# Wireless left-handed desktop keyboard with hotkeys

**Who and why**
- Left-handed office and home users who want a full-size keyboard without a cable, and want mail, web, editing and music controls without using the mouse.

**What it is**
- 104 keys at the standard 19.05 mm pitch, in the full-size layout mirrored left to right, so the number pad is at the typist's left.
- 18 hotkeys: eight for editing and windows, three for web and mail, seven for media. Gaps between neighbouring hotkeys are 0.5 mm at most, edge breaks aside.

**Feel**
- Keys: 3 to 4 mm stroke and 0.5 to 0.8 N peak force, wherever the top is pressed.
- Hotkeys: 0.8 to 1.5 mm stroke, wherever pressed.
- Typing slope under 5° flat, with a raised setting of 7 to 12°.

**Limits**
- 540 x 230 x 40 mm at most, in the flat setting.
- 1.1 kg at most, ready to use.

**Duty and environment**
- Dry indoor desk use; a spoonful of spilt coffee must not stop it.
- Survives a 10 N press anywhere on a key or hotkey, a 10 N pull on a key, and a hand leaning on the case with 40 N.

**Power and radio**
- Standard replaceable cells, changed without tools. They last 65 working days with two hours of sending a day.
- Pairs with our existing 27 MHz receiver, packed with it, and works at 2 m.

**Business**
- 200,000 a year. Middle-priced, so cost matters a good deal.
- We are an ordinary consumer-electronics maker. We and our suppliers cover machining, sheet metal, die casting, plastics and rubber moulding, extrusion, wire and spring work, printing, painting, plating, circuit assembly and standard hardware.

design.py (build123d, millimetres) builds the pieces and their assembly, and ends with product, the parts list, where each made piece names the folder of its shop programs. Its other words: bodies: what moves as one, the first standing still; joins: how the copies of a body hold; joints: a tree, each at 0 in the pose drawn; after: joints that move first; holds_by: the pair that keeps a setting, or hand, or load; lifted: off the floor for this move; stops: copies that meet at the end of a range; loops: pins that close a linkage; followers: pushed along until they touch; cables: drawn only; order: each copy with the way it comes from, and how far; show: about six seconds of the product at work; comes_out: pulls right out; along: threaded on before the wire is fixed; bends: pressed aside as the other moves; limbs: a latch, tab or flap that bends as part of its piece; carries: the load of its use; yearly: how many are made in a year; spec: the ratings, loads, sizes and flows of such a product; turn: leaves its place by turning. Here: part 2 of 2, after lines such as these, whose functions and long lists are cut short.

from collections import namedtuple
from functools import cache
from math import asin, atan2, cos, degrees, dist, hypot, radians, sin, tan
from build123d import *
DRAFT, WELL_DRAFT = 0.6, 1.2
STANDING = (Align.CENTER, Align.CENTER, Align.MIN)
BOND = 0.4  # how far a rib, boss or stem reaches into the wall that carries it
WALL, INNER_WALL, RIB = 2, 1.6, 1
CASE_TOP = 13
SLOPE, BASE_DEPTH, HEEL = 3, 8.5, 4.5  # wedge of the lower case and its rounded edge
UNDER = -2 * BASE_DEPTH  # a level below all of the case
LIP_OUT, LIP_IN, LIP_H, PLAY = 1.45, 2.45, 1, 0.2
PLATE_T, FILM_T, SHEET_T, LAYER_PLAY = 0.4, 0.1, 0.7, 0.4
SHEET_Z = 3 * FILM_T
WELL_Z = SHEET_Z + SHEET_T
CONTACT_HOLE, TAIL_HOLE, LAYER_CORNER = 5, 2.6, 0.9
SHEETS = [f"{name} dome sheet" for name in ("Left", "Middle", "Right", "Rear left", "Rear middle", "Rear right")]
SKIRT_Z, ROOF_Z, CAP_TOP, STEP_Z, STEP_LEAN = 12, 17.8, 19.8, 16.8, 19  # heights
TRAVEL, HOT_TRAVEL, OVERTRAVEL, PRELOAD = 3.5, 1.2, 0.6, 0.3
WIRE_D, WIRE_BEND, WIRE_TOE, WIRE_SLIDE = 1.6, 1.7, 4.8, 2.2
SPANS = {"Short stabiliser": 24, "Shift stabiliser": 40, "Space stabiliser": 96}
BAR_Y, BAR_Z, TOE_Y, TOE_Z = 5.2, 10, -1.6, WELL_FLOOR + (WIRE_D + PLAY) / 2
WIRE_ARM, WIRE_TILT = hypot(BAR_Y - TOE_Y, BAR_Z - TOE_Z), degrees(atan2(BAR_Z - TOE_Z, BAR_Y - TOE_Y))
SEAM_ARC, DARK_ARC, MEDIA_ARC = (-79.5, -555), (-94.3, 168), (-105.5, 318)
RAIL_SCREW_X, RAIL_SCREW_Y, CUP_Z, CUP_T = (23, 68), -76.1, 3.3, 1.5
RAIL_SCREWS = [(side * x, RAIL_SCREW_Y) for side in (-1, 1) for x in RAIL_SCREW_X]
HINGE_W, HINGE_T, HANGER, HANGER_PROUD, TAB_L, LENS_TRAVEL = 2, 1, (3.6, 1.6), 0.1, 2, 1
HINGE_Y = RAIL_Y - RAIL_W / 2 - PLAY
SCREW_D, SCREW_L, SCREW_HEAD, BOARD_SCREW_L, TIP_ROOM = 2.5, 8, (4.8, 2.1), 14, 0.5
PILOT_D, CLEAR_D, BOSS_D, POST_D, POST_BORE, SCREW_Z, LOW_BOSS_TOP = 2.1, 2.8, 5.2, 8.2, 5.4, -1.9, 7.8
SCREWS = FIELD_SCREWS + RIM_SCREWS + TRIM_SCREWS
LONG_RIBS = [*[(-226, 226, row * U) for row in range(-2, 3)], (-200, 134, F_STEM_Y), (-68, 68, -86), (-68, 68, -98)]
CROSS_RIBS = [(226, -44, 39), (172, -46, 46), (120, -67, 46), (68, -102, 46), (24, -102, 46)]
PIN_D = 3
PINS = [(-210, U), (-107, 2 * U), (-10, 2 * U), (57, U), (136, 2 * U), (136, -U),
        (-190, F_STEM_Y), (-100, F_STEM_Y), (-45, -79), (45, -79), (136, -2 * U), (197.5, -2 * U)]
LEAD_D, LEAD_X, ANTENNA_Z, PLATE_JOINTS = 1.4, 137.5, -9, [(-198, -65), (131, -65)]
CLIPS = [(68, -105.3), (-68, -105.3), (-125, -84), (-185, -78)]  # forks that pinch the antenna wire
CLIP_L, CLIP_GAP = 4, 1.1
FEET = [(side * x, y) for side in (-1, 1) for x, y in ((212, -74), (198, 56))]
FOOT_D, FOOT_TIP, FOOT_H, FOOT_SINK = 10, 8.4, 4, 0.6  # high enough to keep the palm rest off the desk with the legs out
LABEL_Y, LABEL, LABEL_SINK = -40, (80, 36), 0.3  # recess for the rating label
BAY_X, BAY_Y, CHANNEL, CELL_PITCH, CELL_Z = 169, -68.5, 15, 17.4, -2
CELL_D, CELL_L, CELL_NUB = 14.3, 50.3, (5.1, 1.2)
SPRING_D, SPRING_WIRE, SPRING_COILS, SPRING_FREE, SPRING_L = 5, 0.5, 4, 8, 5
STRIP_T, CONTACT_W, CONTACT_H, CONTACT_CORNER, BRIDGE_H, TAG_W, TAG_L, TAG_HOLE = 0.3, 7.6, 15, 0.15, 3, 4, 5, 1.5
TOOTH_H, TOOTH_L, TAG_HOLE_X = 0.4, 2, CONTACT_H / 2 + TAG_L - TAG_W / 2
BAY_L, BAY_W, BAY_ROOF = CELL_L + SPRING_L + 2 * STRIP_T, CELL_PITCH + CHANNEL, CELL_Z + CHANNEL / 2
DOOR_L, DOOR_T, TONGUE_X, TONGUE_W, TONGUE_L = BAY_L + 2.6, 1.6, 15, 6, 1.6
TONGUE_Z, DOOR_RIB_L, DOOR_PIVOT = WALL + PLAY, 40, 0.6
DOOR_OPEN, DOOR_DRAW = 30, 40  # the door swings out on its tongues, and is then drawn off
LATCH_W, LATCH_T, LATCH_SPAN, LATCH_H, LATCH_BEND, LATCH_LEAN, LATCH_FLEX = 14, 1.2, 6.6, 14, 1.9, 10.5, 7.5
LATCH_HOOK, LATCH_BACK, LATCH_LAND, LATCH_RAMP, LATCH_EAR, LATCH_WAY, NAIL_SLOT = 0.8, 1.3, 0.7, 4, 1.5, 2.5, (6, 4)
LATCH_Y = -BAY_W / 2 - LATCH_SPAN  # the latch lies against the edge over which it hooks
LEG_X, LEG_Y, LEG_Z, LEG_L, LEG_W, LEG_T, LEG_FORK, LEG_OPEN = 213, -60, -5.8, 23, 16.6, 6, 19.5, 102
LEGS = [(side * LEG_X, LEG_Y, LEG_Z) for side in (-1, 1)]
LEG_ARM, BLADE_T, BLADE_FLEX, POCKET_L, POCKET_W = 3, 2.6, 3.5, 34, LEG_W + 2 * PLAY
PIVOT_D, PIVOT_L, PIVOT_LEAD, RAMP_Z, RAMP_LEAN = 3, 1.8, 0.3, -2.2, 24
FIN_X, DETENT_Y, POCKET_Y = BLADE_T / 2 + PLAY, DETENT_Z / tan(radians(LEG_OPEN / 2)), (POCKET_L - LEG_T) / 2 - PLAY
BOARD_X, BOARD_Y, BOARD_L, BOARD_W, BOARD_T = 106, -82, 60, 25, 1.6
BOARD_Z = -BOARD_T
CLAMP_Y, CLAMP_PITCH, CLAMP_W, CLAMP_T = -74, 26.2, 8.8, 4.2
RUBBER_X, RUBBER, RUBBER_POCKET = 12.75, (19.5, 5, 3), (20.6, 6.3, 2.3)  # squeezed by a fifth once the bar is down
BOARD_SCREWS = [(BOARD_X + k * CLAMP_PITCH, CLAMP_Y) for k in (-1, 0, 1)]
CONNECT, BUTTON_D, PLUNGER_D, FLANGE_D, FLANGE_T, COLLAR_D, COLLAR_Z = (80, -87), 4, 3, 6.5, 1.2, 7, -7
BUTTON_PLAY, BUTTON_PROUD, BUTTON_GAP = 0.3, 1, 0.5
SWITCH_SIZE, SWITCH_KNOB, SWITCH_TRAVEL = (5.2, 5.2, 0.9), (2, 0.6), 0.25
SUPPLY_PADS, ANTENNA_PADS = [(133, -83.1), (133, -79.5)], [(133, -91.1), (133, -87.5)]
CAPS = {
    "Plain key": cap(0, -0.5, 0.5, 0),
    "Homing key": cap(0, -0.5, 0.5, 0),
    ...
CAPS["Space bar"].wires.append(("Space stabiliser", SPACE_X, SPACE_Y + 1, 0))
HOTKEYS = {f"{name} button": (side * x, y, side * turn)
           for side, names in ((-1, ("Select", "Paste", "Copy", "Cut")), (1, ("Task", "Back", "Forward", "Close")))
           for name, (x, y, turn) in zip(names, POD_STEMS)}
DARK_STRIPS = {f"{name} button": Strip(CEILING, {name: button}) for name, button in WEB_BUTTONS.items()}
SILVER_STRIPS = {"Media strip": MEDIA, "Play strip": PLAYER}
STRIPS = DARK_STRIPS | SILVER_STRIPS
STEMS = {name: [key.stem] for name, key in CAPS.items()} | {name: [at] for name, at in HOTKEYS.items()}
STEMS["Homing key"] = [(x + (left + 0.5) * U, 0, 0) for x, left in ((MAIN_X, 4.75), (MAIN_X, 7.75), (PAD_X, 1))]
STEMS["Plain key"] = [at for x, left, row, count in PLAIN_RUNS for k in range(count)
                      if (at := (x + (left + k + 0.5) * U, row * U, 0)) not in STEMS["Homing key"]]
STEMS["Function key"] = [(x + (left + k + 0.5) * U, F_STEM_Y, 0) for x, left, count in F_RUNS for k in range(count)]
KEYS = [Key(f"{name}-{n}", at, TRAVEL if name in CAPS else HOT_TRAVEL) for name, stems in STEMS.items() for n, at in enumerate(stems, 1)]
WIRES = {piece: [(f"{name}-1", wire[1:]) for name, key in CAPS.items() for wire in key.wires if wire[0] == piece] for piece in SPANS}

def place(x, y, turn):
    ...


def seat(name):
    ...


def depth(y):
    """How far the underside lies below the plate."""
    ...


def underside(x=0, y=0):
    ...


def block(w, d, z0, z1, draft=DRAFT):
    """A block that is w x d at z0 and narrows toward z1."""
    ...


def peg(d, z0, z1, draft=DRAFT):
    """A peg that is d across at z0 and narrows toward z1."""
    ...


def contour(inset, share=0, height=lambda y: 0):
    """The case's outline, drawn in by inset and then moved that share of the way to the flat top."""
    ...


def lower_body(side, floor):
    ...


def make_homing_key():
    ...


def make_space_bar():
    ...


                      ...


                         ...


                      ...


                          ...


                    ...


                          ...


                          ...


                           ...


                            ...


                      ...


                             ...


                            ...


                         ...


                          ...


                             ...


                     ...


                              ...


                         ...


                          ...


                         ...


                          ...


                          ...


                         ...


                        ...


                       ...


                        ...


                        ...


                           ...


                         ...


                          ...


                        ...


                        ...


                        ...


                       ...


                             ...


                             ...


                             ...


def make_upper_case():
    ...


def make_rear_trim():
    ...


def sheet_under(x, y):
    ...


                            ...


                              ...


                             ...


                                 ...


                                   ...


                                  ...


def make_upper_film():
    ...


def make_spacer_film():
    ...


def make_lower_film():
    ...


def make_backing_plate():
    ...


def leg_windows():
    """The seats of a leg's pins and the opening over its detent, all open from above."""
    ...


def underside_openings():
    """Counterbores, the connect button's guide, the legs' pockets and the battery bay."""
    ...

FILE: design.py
@cache
def catch_windows():
    """What is cut from above: the seats of the legs' pins, and the slots for the door's tongues."""
    slot = Pos(0, BAY_W / 2 + TONGUE_L / 2) * block(TONGUE_W + 2 * PLAY, TONGUE_L + 4 * PLAY, WALL, 2 * CASE_TOP, -DRAFT)
    return [*[Pos(at) * leg_windows() for at in LEGS],
            *[Pos(BAY_X + side * TONGUE_X, BAY_Y, -depth(BAY_Y + BAY_W / 2)) * slot for side in (-1, 1)]]

def make_lower_case():
    with BuildPart() as part:
        # ribs, posts and housings that stand on the floor
        add([Pos((x0 + x1) / 2, y) * block(x1 - x0, RIB, -PLATE_T, UNDER, -DRAFT) for x0, x1, y in LONG_RIBS])
        add([Pos(side * x, (y0 + y1) / 2) * block(RIB, y1 - y0, -PLATE_T, UNDER, -DRAFT) for x, y0, y1 in CROSS_RIBS for side in (-1, 1)])
        with Locations(SCREWS):
            add(peg(POST_D, -PLATE_T, UNDER, -DRAFT))
        with Locations(PINS):
            add(peg(PIN_D, WELL_Z, UNDER, -DRAFT))
        with Locations(BOARD_SCREWS):
            add(peg(BOSS_D, BOARD_Z, UNDER, -DRAFT))
        with Locations((BOARD_X, CLAMP_Y)):
            add(block(2 * CLAMP_PITCH, RIB, BOARD_Z, UNDER, -DRAFT))
        with Locations(BOARD_SCREWS):
            add(peg(PILOT_D, BOARD_Z, UNDER), mode=Mode.SUBTRACT)
        with Locations(CONNECT):
            add(peg(COLLAR_D, COLLAR_Z, UNDER, -DRAFT))
        with Locations(CLIPS), GridLocations(0, CLIP_GAP + RIB, 1, 2):
            add(block(CLIP_L, RIB, ANTENNA_Z + 2, UNDER, -DRAFT))
        with Locations(LEGS), Locations((0, POCKET_Y)):
            add(block(POCKET_W + 2 * WALL, POCKET_L + 2 * INNER_WALL, LEG_T / 2 + INNER_WALL, UNDER, -DRAFT))
        with Locations((BAY_X, BAY_Y)):
            add(block(BAY_L + 2 * INNER_WALL, BAY_W + 2 * INNER_WALL, BAY_ROOF + INNER_WALL, UNDER, -DRAFT))
        with Locations(underside(BAY_X, BAY_Y)):
            add(block(DOOR_L + 2 * WALL, BAY_W + WALL, DOOR_T + INNER_WALL, 0, -2 * SLOPE))
            with Locations((0, -BAY_W / 2)):  # stops the latch's ears before its spring is strained
                add(block(LATCH_W + 4 * LATCH_EAR, 2 * (LATCH_SPAN - LATCH_WAY), TONGUE_Z + LATCH_RAMP, 0, -2 * SLOPE))
        split(bisect_by=Plane(underside()).offset(WALL - BOND))
        # the tray and its lip
        with BuildPart():
            add(lower_body(0, 0))
            add(lower_body(LIP_IN + PLAY / 2, WALL), mode=Mode.SUBTRACT)
            extrude(contour(LIP_OUT) - contour(LIP_IN), LIP_H)
        add(underside_openings(), mode=Mode.SUBTRACT)
        add(catch_windows(), mode=Mode.SUBTRACT)
        with Locations([underside(*at) for at in FEET]):
            add(peg(FOOT_D + 2 * PLAY, FOOT_SINK, -1, -2 * SLOPE), mode=Mode.SUBTRACT)
        with Locations(underside(0, LABEL_Y)):
            add(block(*LABEL, LABEL_SINK, -1, -2 * SLOPE), mode=Mode.SUBTRACT)
    return part.part


def latch_arch(wall):
    """The outside of the door's U-spring, or with a wall its inside."""
    with BuildPart() as part:
        with BuildSketch(Plane.YZ), Locations((-(BAY_W + LATCH_SPAN) / 2, 0)):
            Trapezoid(LATCH_SPAN - 2 * wall, LATCH_H - wall, 90 - LATCH_LEAN, 90 - WELL_DRAFT, align=(Align.CENTER, Align.MIN))
            fillet(vertices().group_by(Axis.Y)[-1], LATCH_BEND - wall)
        extrude(amount=LATCH_W / 2 + wall, both=True)
    return part.part


def make_battery_door():
    with BuildPart() as part:
        add(latch_arch(0))
        add(latch_arch(LATCH_T), mode=Mode.SUBTRACT)
        with BuildSketch(Plane.YZ), Locations((LATCH_Y, TONGUE_Z)):  # the hook with its lead-in; its ends are the ears
            Polygon((LATCH_BACK, 0), (LATCH_BACK, LATCH_RAMP), (-LATCH_HOOK, LATCH_LAND), (-LATCH_HOOK, 0), align=None)
        extrude(amount=LATCH_W / 2 + LATCH_EAR, both=True)
        with Locations((0, LATCH_Y + LATCH_T / 2)):
            Box(LATCH_W, LATCH_T, TONGUE_Z + PLAY, align=STANDING)
        with Locations((0, -BAY_W / 2)):
            Box(LATCH_W, LATCH_T, DOOR_T, align=STANDING)
            with Locations((0, 0, DOOR_T)):  # a gusset at the spring's root
                Box(LATCH_W, LATCH_T, LATCH_T, rotation=(45, 0, 0))
        Box(DOOR_L, BAY_W, DOOR_T, align=STANDING)
        with BuildSketch(Plane.YZ.offset(-TONGUE_X), Plane.YZ.offset(TONGUE_X)), Locations((BAY_W / 2, TONGUE_Z)):
            Polygon((0, 0), (TONGUE_L, 0), (TONGUE_L, RIB), (-DOOR_T, RIB), (-DOOR_T, -RIB), (0, -RIB), align=None)
        extrude(amount=TONGUE_W / 2, both=True)
        for y in (-CELL_PITCH / 2, CELL_PITCH / 2):  # ribs under the cells
            with Locations((0, y)):
                add(block(DOOR_RIB_L, LATCH_T, DOOR_T - BOND, depth(BAY_Y + y) + CELL_Z - CHANNEL / 2))
    return part.part

def leg_gaps():
    """Two gaps that leave a leg its two spring arms and the detent's blade."""
    wide = (LEG_W - BLADE_T) / 2 - LEG_ARM
    return [Pos(X=side * (BLADE_T + wide) / 2) * block(wide, 2 * LEG_FORK, -LEG_T / 2 - BOND, LEG_T, -DRAFT) for side in (-1, 1)]

def make_tilt_leg():
    with BuildPart() as part:
        with BuildSketch(Plane.YZ):
            SlotCenterPoint(((LEG_L - LEG_T / 2) / 2, 0), (0, 0), LEG_T)
        extrude(amount=LEG_W / 2, both=True)
        Cylinder(PIVOT_D / 2, LEG_W + 2 * PIVOT_L, rotation=(0, 90, 0))
        chamfer([part.edges().sort_by(Axis.X)[end] for end in (0, -1)], PIVOT_LEAD)
        add(leg_gaps(), mode=Mode.SUBTRACT)
    return part.part


def make_connect_button():
    with BuildPart() as part:
        add(peg(BUTTON_D, 0, -BUTTON_PROUD - depth(CONNECT[1]) - COLLAR_Z))
        add(peg(FLANGE_D, 0, FLANGE_T))
        add(peg(PLUNGER_D, FLANGE_T - BOND, BOARD_Z - SWITCH_SIZE[2] - SWITCH_KNOB[1] - BUTTON_GAP - COLLAR_Z))
    return part.part


def contact(cells):
    """A blade with a solder tag, or two with a bridge between them. It goes in along x, and its teeth bite into the slot's ends."""
    edge = CONTACT_W / 2
    with BuildPart() as part:
        with BuildSketch() as plan:
            with GridLocations(0, CELL_PITCH, 1, cells):
                Rectangle(CONTACT_H, CONTACT_W)
                Polygon((0, -edge - TOOTH_H), (TOOTH_L, -edge), (TOOTH_L, edge), (0, edge + TOOTH_H), align=None)
            if cells == 1:
                with Locations((CONTACT_H / 2, 0)):
                    Rectangle(2 * TAG_L, TAG_W)
            else:
                with Locations(((BRIDGE_H - CONTACT_H) / 2, 0)):
                    Rectangle(BRIDGE_H, CELL_PITCH)
            fillet(plan.vertices(), CONTACT_CORNER)
        extrude(amount=STRIP_T)
        if cells == 1:
            with Locations((TAG_HOLE_X, 0)):
                Hole(TAG_HOLE / 2)
    return part.part


def make_terminal_contact(): return contact(1)
def make_bridge_contact(): return contact(2)


def make_cell_spring():
    with BuildPart() as part:
        Cylinder(SPRING_D / 2, SPRING_L, align=STANDING)
        Hole(SPRING_D / 2 - SPRING_WIRE)
    return part.part


def make_controller_board():
    with BuildPart() as part:
        Box(BOARD_L, BOARD_W, BOARD_T, align=STANDING)
        with Locations((0, BOARD_Y - CLAMP_Y)), GridLocations(CLAMP_PITCH, 0, 3, 1):
            Hole(CLEAR_D / 2)
    return part.part


def make_pressure_strip():
    with BuildPart() as part:
        with BuildSketch():
            RectangleRounded(*RUBBER[:2], LAYER_CORNER)
        extrude(amount=RUBBER[2])
    return part.part


def make_clamp_bar():
    with BuildPart() as part:
        add(block(BOARD_L, CLAMP_W, 0, CLAMP_T))
        with GridLocations(2 * RUBBER_X, 0, 2, 1):
            add(block(*RUBBER_POCKET[:2], 0, RUBBER_POCKET[2]), mode=Mode.SUBTRACT)
        with GridLocations(CLAMP_PITCH, 0, 3, 1):
            add(peg(CLEAR_D, 0, CLAMP_T, -DRAFT), mode=Mode.SUBTRACT)
    return part.part


# Bought parts

def screw(length):
    with BuildPart() as part:
        Cylinder(SCREW_HEAD[0] / 2, SCREW_HEAD[1], align=STANDING)
        fillet(part.edges().sort_by(Axis.Z)[-1], 0.9)
        with Locations((0, 0, SCREW_HEAD[1])), PolarLocations(0, 2, angular_range=180):
            Box(2.6, 0.6, 2, mode=Mode.SUBTRACT)
        with Locations((0, 0, 2 - length)):
            Cylinder(SCREW_D / 2, length - 2, align=STANDING)
            add(peg(SCREW_D, 0, -2, 26.5))
    return part.part


def make_case_screw(): return screw(SCREW_L)
def make_board_screw(): return screw(BOARD_SCREW_L)


def make_cell():
    with BuildPart() as part:
        Cylinder(CELL_D / 2, CELL_L - CELL_NUB[1], align=STANDING)
        chamfer(part.edges().filter_by(GeomType.CIRCLE), 0.4)
        Cylinder(CELL_NUB[0] / 2, CELL_L, align=STANDING)
    return part.part


def make_foot():
    with BuildPart() as part:
        Cone(FOOT_TIP / 2, FOOT_D / 2, FOOT_H, align=(Align.CENTER, Align.CENTER, Align.MAX))
    return part.part


def make_connect_switch():
    with BuildPart() as part:
        Box(*SWITCH_SIZE, align=STANDING)
        with Locations((0, 0, SWITCH_SIZE[2])):
            Hole(SWITCH_KNOB[0] / 2 + 0.05, BOND + SWITCH_TRAVEL)
    return part.part


def make_switch_knob():
    with BuildPart() as part:
        Cylinder(SWITCH_KNOB[0] / 2, SWITCH_KNOB[1] + BOND, align=STANDING)
    return part.part


# The deck slopes toward the typist; the feet stand on the desk
DECK = Pos(Z=FOOT_H - FOOT_SINK) * underside().inverse()
BAY = DECK * Pos(BAY_X, BAY_Y, CELL_Z)
TERMINALS = [BAY * Rot(Z=180) * Pos(BAY_L / 2, side * CELL_PITCH / 2) * Rot(Y=-90) for side in (1, -1)]  # plus, minus
BRIDGE = BAY * Pos(BAY_L / 2, 0) * Rot(Y=-90)
SWITCH = DECK * Pos(*CONNECT, BOARD_Z) * Rot(X=180)


def wire_place(at):
    return DECK * place(*at) * Pos(0, BAR_Y, BAR_Z) * Rot(X=WIRE_TILT)


def point(*xyz, frame=DECK):
    return list((frame * Pos(*xyz)).position)


def way(*xyz, frame=DECK):
    return list((frame * Pos(*xyz)).position - frame.position)


def copies(piece, count):
    return [f"{piece}-{n + 1}" for n in range(count)]


def made(names, finish, material="ABS", **more):
    return {name: {"folder": name.lower().replace(" ", "_"), "material": material, "finish": finish, **more} for name in names}


def lead(colour, *route):
    return {"d": LEAD_D, "finish": f"{colour} plastic", "through": [["frame", point(*at), way(*along)] for at, along in route]}


def put(names, side, travel=30):
    return {"put": names, "from": way(0, 0, side), "travel": travel}


def swing(piece, strip, name, button):
    """A button of a strip, which turns about the roots of its arms."""
    y, (x0, x1) = HINGE_Y, button.ends
    return {"name": name, "of": f"{piece}-1", "box": [[x0, MEDIA_ARC[0] - 2 * TAB_L, 0], [x1, y, CAP_TOP]], "axis": [1, 0, 0],
            "at": point(button.x, y, strip.top - HINGE_T / 2), "range": [0, round(degrees(LENS_TRAVEL / (y - button.y)), 1)]}


UP, DOWN = way(0, 0, 1), way(0, 0, -1)
BLACK, DARK, SILVER = "#242426 plastic", "#2f2f31 plastic", "#cfcecb paint"
TACTILE_SWITCH = "tactile switch 5.2 x 5.2 x 1.5, 12 V 50 mA, 1.6 N"
STABILISERS = [(f"{piece}-{n}", key, at) for piece, wires in WIRES.items() for n, (key, at) in enumerate(wires, 1)]
SWINGS = [swing(piece, strip, *button) for piece, strip in STRIPS.items() for button in strip.buttons.items()]
STROKES = {key.copy: key.travel for key in KEYS} | {limb["name"]: limb["range"][1] for limb in SWINGS}
LEG_COPIES, CASE_SCREWS = copies("Tilt leg", 2), copies("Case screw", len(SCREWS + RAIL_SCREWS))
SPRUNG = {"minus": ("Terminal contact-2", "Cell spring-1"), "bridge": ("Bridge contact-1", "Cell spring-2")}
TAGS = [(BAY_X - BAY_L / 2, BAY_Y + side * CELL_PITCH / 2, CELL_Z + TAG_HOLE_X) for side in (-1, 1)]
DOOR = DECK * underside(BAY_X, BAY_Y)
DOOR_AT, DOOR_WAY = point(0, BAY_W / 2, DOOR_PIVOT, frame=DOOR), way(0, -1, 0, frame=DOOR * Rot(X=DOOR_OPEN))
TYPED = [*[f"Plain key-{n}" for n in (29, 20)], "Space bar-1", "Enter key-1", "Play", "Copy button-1"]

if __name__ == "__main__":
    plain, homing, function = make_plain_key(), make_homing_key(), make_function_key()
    short_wire, terminal, spring, cell = make_short_stabiliser(), make_terminal_contact(), make_cell_spring(), make_cell()
    rubber, leg, foot, case_screw, board_screw = make_pressure_strip(), make_tilt_leg(), make_foot(), make_case_screw(), make_board_screw()
    assembly = Compound(children=[
        DECK * make_lower_case(),  # Lower case-1
        DECK * make_upper_case(),  # Upper case-1
        DECK * make_rear_trim(),  # Rear trim-1
        *[DECK * place(*at) * plain for at in STEMS["Plain key"]],  # Plain key
        *[DECK * place(*at) * homing for at in STEMS["Homing key"]],  # Homing key
        *[DECK * place(*at) * function for at in STEMS["Function key"]],  # Function key
        DECK * seat("Tilde key") * make_tilde_key(),  # Tilde key-1
        DECK * seat("Backspace key") * make_backspace_key(),  # Backspace key-1
        DECK * seat("Tab key") * make_tab_key(),  # Tab key-1
        DECK * seat("Backslash key") * make_backslash_key(),  # Backslash key-1
        DECK * seat("Caps lock key") * make_caps_lock_key(),  # Caps lock key-1
        DECK * seat("Left shift key") * make_left_shift_key(),  # Left shift key-1
        DECK * seat("Right shift key") * make_right_shift_key(),  # Right shift key-1
        DECK * seat("Enter key") * make_enter_key(),  # Enter key-1
        DECK * seat("Left control key") * make_left_control_key(),  # Left control key-1
        DECK * seat("Left system key") * make_left_system_key(),  # Left system key-1
        DECK * seat("Left alt key") * make_left_alt_key(),  # Left alt key-1
        DECK * seat("Space bar") * make_space_bar(),  # Space bar-1
        DECK * seat("Right alt key") * make_right_alt_key(),  # Right alt key-1
        DECK * seat("Right system key") * make_right_system_key(),  # Right system key-1
        DECK * seat("Menu key") * make_menu_key(),  # Menu key-1
        DECK * seat("Right control key") * make_right_control_key(),  # Right control key-1
        DECK * seat("Pad zero key") * make_pad_zero_key(),  # Pad zero key-1
        DECK * seat("Pad enter key") * make_pad_enter_key(),  # Pad enter key-1
        DECK * seat("Pad plus key") * make_pad_plus_key(),  # Pad plus key-1
        DECK * seat("Pad minus key") * make_pad_minus_key(),  # Pad minus key-1
        DECK * seat("Select button") * make_select_button(),  # Select button-1
        DECK * seat("Paste button") * make_paste_button(),  # Paste button-1
        DECK * seat("Copy button") * make_copy_button(),  # Copy button-1
        DECK * seat("Cut button") * make_cut_button(),  # Cut button-1
        DECK * seat("Task button") * make_task_button(),  # Task button-1
        DECK * seat("Back button") * make_back_button(),  # Back button-1
        DECK * seat("Forward button") * make_forward_button(),  # Forward button-1
        DECK * seat("Close button") * make_close_button(),  # Close button-1
        DECK * make_search_button(),  # Search button-1
        DECK * make_home_button(),  # Home button-1
        DECK * make_mail_button(),  # Mail button-1
        DECK * make_media_strip(),  # Media strip-1
        DECK * make_play_strip(),  # Play strip-1
        *[wire_place(at) * short_wire for _, at in WIRES["Short stabiliser"]],  # Short stabiliser
        wire_place(WIRES["Shift stabiliser"][0][1]) * make_shift_stabiliser(),  # Shift stabiliser-1
        wire_place(WIRES["Space stabiliser"][0][1]) * make_space_stabiliser(),  # Space stabiliser-1
        DECK * make_left_dome_sheet(),  # Left dome sheet-1
        DECK * make_middle_dome_sheet(),  # Middle dome sheet-1
        DECK * make_right_dome_sheet(),  # Right dome sheet-1
        DECK * make_rear_left_dome_sheet(),  # Rear left dome sheet-1
        DECK * make_rear_middle_dome_sheet(),  # Rear middle dome sheet-1
        DECK * make_rear_right_dome_sheet(),  # Rear right dome sheet-1
        DECK * Pos(Z=2 * FILM_T) * make_upper_film(),  # Upper film-1
        DECK * Pos(Z=FILM_T) * make_spacer_film(),  # Spacer film-1
        DECK * make_lower_film(),  # Lower film-1
        DECK * Pos(Z=-PLATE_T) * make_backing_plate(),  # Backing plate-1
        DECK * Pos(BOARD_X, BOARD_Y) * Rot(X=180) * make_controller_board(),  # Controller board-1
        *[DECK * Pos(BOARD_X + side * RUBBER_X, CLAMP_Y, SHEET_Z) * rubber for side in (-1, 1)],  # Pressure strip
        DECK * Pos(BOARD_X, CLAMP_Y, SHEET_Z) * make_clamp_bar(),  # Clamp bar-1
        *[DECK * Pos(*at, SHEET_Z + CLAMP_T) * board_screw for at in BOARD_SCREWS],  # Board screw
        SWITCH * make_connect_switch(),  # Connect switch-1
        SWITCH * Pos(Z=SWITCH_SIZE[2] - BOND) * make_switch_knob(),  # Switch knob-1
        DECK * Pos(*CONNECT, COLLAR_Z) * make_connect_button(),  # Connect button-1
        *[at * terminal for at in TERMINALS],  # Terminal contact
        BRIDGE * make_bridge_contact(),  # Bridge contact-1
        *[at * Pos(Z=STRIP_T) * spring for at in (TERMINALS[1], BRIDGE * Pos(Y=-CELL_PITCH / 2))],  # Cell spring
        *[at * Pos(Z=STRIP_T + SPRING_L) * cell for at in (TERMINALS[1], BRIDGE * Pos(Y=-CELL_PITCH / 2))],  # Cell
        DOOR * make_battery_door(),  # Battery door-1
        *[DECK * Pos(at) * leg for at in LEGS],  # Tilt leg
        *[DECK * underside(*at) * Pos(Z=FOOT_SINK) * foot for at in FEET],  # Foot
        *[DECK * Pos(*at, SCREW_Z) * Rot(X=180) * case_screw for at in SCREWS],  # Case screw
        *[DECK * Pos(*at, CUP_Z) * Rot(X=180) * case_screw for at in RAIL_SCREWS],  # Case screw
    ])

product = {
    "name": "Wireless multimedia keyboard",
    "yearly": 200000,
    "pieces": {
        **made(["Lower case", "Rear trim", "Battery door", "Tilt leg", "Connect button", "Clamp bar", *DARK_STRIPS, *HOTKEYS], DARK),
        **made(["Upper case", *SILVER_STRIPS], SILVER),
        **made(CAPS, BLACK),
        **made(SPANS, "stainless steel", "stainless steel 304"),
        **made([*SHEETS, "Pressure strip"], "#e4e4de rubber", "silicone"),
        **made(["Upper film", "Spacer film", "Lower film"], "clear", "PET", flexible=True),
        **made(["Backing plate"], "zinc steel", "galvanised steel DX51D"),
        **made(["Controller board"], "green plastic", "FR4"),
        **made(["Terminal contact", "Bridge contact"], "nickel", "phosphor bronze"),
        **made(["Cell spring"], "nickel", "spring steel"),
        "Connect switch": {"bought": TACTILE_SWITCH, "finish": "stainless steel"},
        "Switch knob": {"bought": TACTILE_SWITCH, "finish": "brass"},
        "Cell": {"bought": "CELL AA"},
        "Foot": {"bought": f"FOOT {FOOT_D}x{FOOT_H}"},
        "Case screw": {"bought": f"TAPPING {SCREW_D}x{SCREW_L}"},
        "Board screw": {"bought": f"TAPPING {SCREW_D}x{BOARD_SCREW_L}"},
    },
    "bodies": {"frame": ["Lower case-1"], "connect": ["Connect button-1"], "knob": ["Switch knob-1"], "door": ["Battery door-1"],
               **{copy: [copy] for copy in [key.copy for key in KEYS] + [wire for wire, _, _ in STABILISERS] + LEG_COPIES}},
    "joins": [["Upper film-1", "Spacer film-1", "weld"], ["Spacer film-1", "Lower film-1", "weld"],
              ["Connect switch-1", "Controller board-1", "solder"], ["Battery door-1", "Lower case-1", "snap"],
              *[[plate, "Lower case-1", "press"] for plate in (*copies("Terminal contact", 2), "Bridge contact-1")],
              *[[coil, plate, "solder"] for plate, coil in SPRUNG.values()],
              *[[key.copy, "Upper case-1", "snap"] for key in KEYS],
              *[[wire, key, "snap"] for wire, key, _ in STABILISERS],
              *[[leg, "Lower case-1", "snap"] for leg in LEG_COPIES],
              *[[foot, "Lower case-1", "glue"] for foot in copies("Foot", len(FEET))]],
    "joints": [
        *[{"name": key.copy, "type": "slide", "on": "frame", "moves": key.copy, "at": point(*key.stem[:2], SKIRT_Z), "axis": DOWN,
           "range": [0, key.travel], "holds_by": [f"{sheet_under(*key.stem[:2])}-1", key.copy]} for key in KEYS],
        *[{"name": wire, "type": "hinge", "on": key, "moves": wire, "at": point(frame=wire_place(at)), "axis": way(1, 0, 0, frame=wire_place(at))}
          for wire, key, at in STABILISERS],
        *[{"name": leg, "type": "hinge", "on": "frame", "moves": leg, "at": point(*at), "axis": [-1, 0, 0], "range": [0, LEG_OPEN],
           "holds_by": [leg, "Lower case-1"], "lifted": True} for leg, at in zip(LEG_COPIES, LEGS)],
        {"name": "door", "type": "turn-slide", "on": "frame", "moves": "door", "at": DOOR_AT, "about": [1, 0, 0], "axis": DOOR_WAY,
         "range": {"turn": [0, DOOR_OPEN], "slide": [0, DOOR_DRAW]}, "after": {"latch": LATCH_FLEX, "door.turn": DOOR_OPEN},
         "comes_out": True, "holds_by": ["latch", "Lower case-1"], "lifted": True},
        {"name": "connect", "type": "slide", "on": "frame", "moves": "connect", "at": point(*CONNECT, COLLAR_Z), "axis": UP,
         "range": [0, BUTTON_GAP + SWITCH_TRAVEL]},
        {"name": "knob", "type": "slide", "on": "frame", "moves": "knob", "at": point(frame=SWITCH), "axis": UP, "range": [0, SWITCH_TRAVEL]},
    ],
    "followers": [{"joint": "knob", "between": ["Switch knob-1", "Connect button-1"], "toward": -1},
                  *[{"joint": f"{leg} blade", "between": [f"{leg} blade", "Lower case-1"], "toward": -1} for leg in LEG_COPIES]],
    "loops": [{"between": ["frame", wire], "type": "slot", "at": point(0, -WIRE_ARM, frame=wire_place(at)),
               "axis": way(1, 0, 0, frame=wire_place(at)), "along": way(0, 1, 0, frame=DECK * place(*at))} for wire, _, at in STABILISERS],
    "stops": [*[{"joint": key.copy, "at": end, "between": [key.copy, "Upper case-1"]} for key in KEYS for end in (0, key.travel)],
              *[{"joint": leg, "at": LEG_OPEN, "between": [leg, "Lower case-1"]} for leg in LEG_COPIES],
              {"joint": "connect", "at": 0, "between": ["Connect button-1", "Lower case-1"]}],
    "bends": [*[[f"{sheet_under(*key.stem[:2])}-1", key.copy] for key in KEYS], *[["Rear middle dome sheet-1", limb["name"]] for limb in SWINGS]],
    "limbs": [*SWINGS,
              *[{"name": f"{leg} blade", "of": leg, "box": [[-BLADE_T, -LEG_T, -LEG_T], [BLADE_T, LEG_FORK - BOND, LEG_T]],
                 "at": point(0, LEG_FORK - BOND, frame=DECK * Pos(at)), "axis": DOWN, "range": [0, BLADE_FLEX]} for leg, at in zip(LEG_COPIES, LEGS)],
              {"name": "latch", "of": "Battery door-1", "box": [[-LATCH_W, -BAY_W, -1], [LATCH_W, -(BAY_W + LATCH_SPAN) / 2, LATCH_H - LATCH_BEND]],
               "at": point(0, -BAY_W / 2 - 2 * LATCH_BEND - BOND, LATCH_H - LATCH_BEND, frame=DOOR), "axis": [1, 0, 0], "range": [0, LATCH_FLEX]}],

    "order": [  # built up with the keys upward, so that every loose layer lies on the base; turned over only when the case is shut
        {"put": ["Lower case-1"]},
        *[{"group": name, "steps": [{"put": [plate]}, {"put": [coil], "from": way(0, 0, 1, frame=at), "travel": 10}]}
          for (name, (plate, coil)), at in zip(SPRUNG.items(), (TERMINALS[1], BRIDGE))],
        *[put([copy], -1) for copy in ("Terminal contact-1", "@minus", "@bridge")],
        put(LEG_COPIES, -1),
        {"group": "board", "steps": [{"put": ["Controller board-1"]}, put(["Connect switch-1", "Switch knob-1"], -1)]},
        {"group": "membrane", "steps": [{"put": ["Lower film-1"]}, put(["Spacer film-1"], 1), put(["Upper film-1"], 1)]},
        *[put([copy], 1) for copy in ("Connect button-1", "@board", "Backing plate-1", "@membrane", *copies("Pressure strip", 2), "Clamp bar-1")],
        put(copies("Board screw", len(BOARD_SCREWS)), 1),
        put([f"{sheet}-1" for sheet in SHEETS], 1),
        {"group": "top", "steps": [
            {"put": ["Upper case-1"]},
            *[put([f"{piece}-1"], -1) for piece in STRIPS],
            put(CASE_SCREWS[len(SCREWS):], -1),
            *[{"put": [wire], "path": [way(0, WIRE_SLIDE, 0, frame=DECK * place(*at)), way(0, 0, 20)]} for wire, _, at in STABILISERS],
            put([key.copy for key in KEYS if key.travel == TRAVEL], 1),
            *[put([f"{name}-1"], 1) for name in HOTKEYS]]},
        put(["@top"], 1),
        put(["Rear trim-1"], 1),
        put(CASE_SCREWS[:len(SCREWS)], -1),
        put(copies("Foot", len(FEET)), -1),
        put(copies("Cell", 2), -1),
        {"put": ["Battery door-1"], "turn": {"at": DOOR_AT, "axis": [1, 0, 0], "angle": DOOR_OPEN}, "from": DOOR_WAY, "travel": DOOR_DRAW},
    ],  # the closed keyboard is then paired with a receiver, and every key is tested
    "cables": [
        lead("red", (TAGS[0], (-1, 0, 0)), ((*SUPPLY_PADS[0], 0), (0, 0, -1))),
        lead("black", (TAGS[1], (-1, 0, 0)), ((LEAD_X, CLAMP_Y, BAY_ROOF), (0, -1, 0)), ((*SUPPLY_PADS[1], 0), (0, 0, -1))),
        lead("white", ((*ANTENNA_PADS[0], BOARD_Z), (0, 0, -1)), ((BOARD_X + 15, ANTENNA_PADS[0][1], ANTENNA_Z), (-1, 0, 0)),
             *[((*at, ANTENNA_Z), (-1, 0, 0)) for at in CLIPS], ((*PLATE_JOINTS[0], -PLATE_T), (0, 0, 1))),
        lead("green", ((*ANTENNA_PADS[1], BOARD_Z), (0, 0, -1)), ((LEAD_X, CLAMP_Y, COLLAR_Z), (0, 1, 0)), ((*PLATE_JOINTS[1], -PLATE_T), (0, 0, 1))),
    ],
    "carries": [{"on": ["Upper case-1"], "newtons": 40}],
    "spec": {"size": [490, 201, 35], "grams": 960, "volts": 3},
    "show": [*[{"move": {name: reach}, "seconds": 0.22} for name in TYPED for reach in (STROKES[name], 0)],
             *[{"move": dict.fromkeys(LEG_COPIES, angle), "seconds": 0.9} for angle in (LEG_OPEN, 0)]],
}
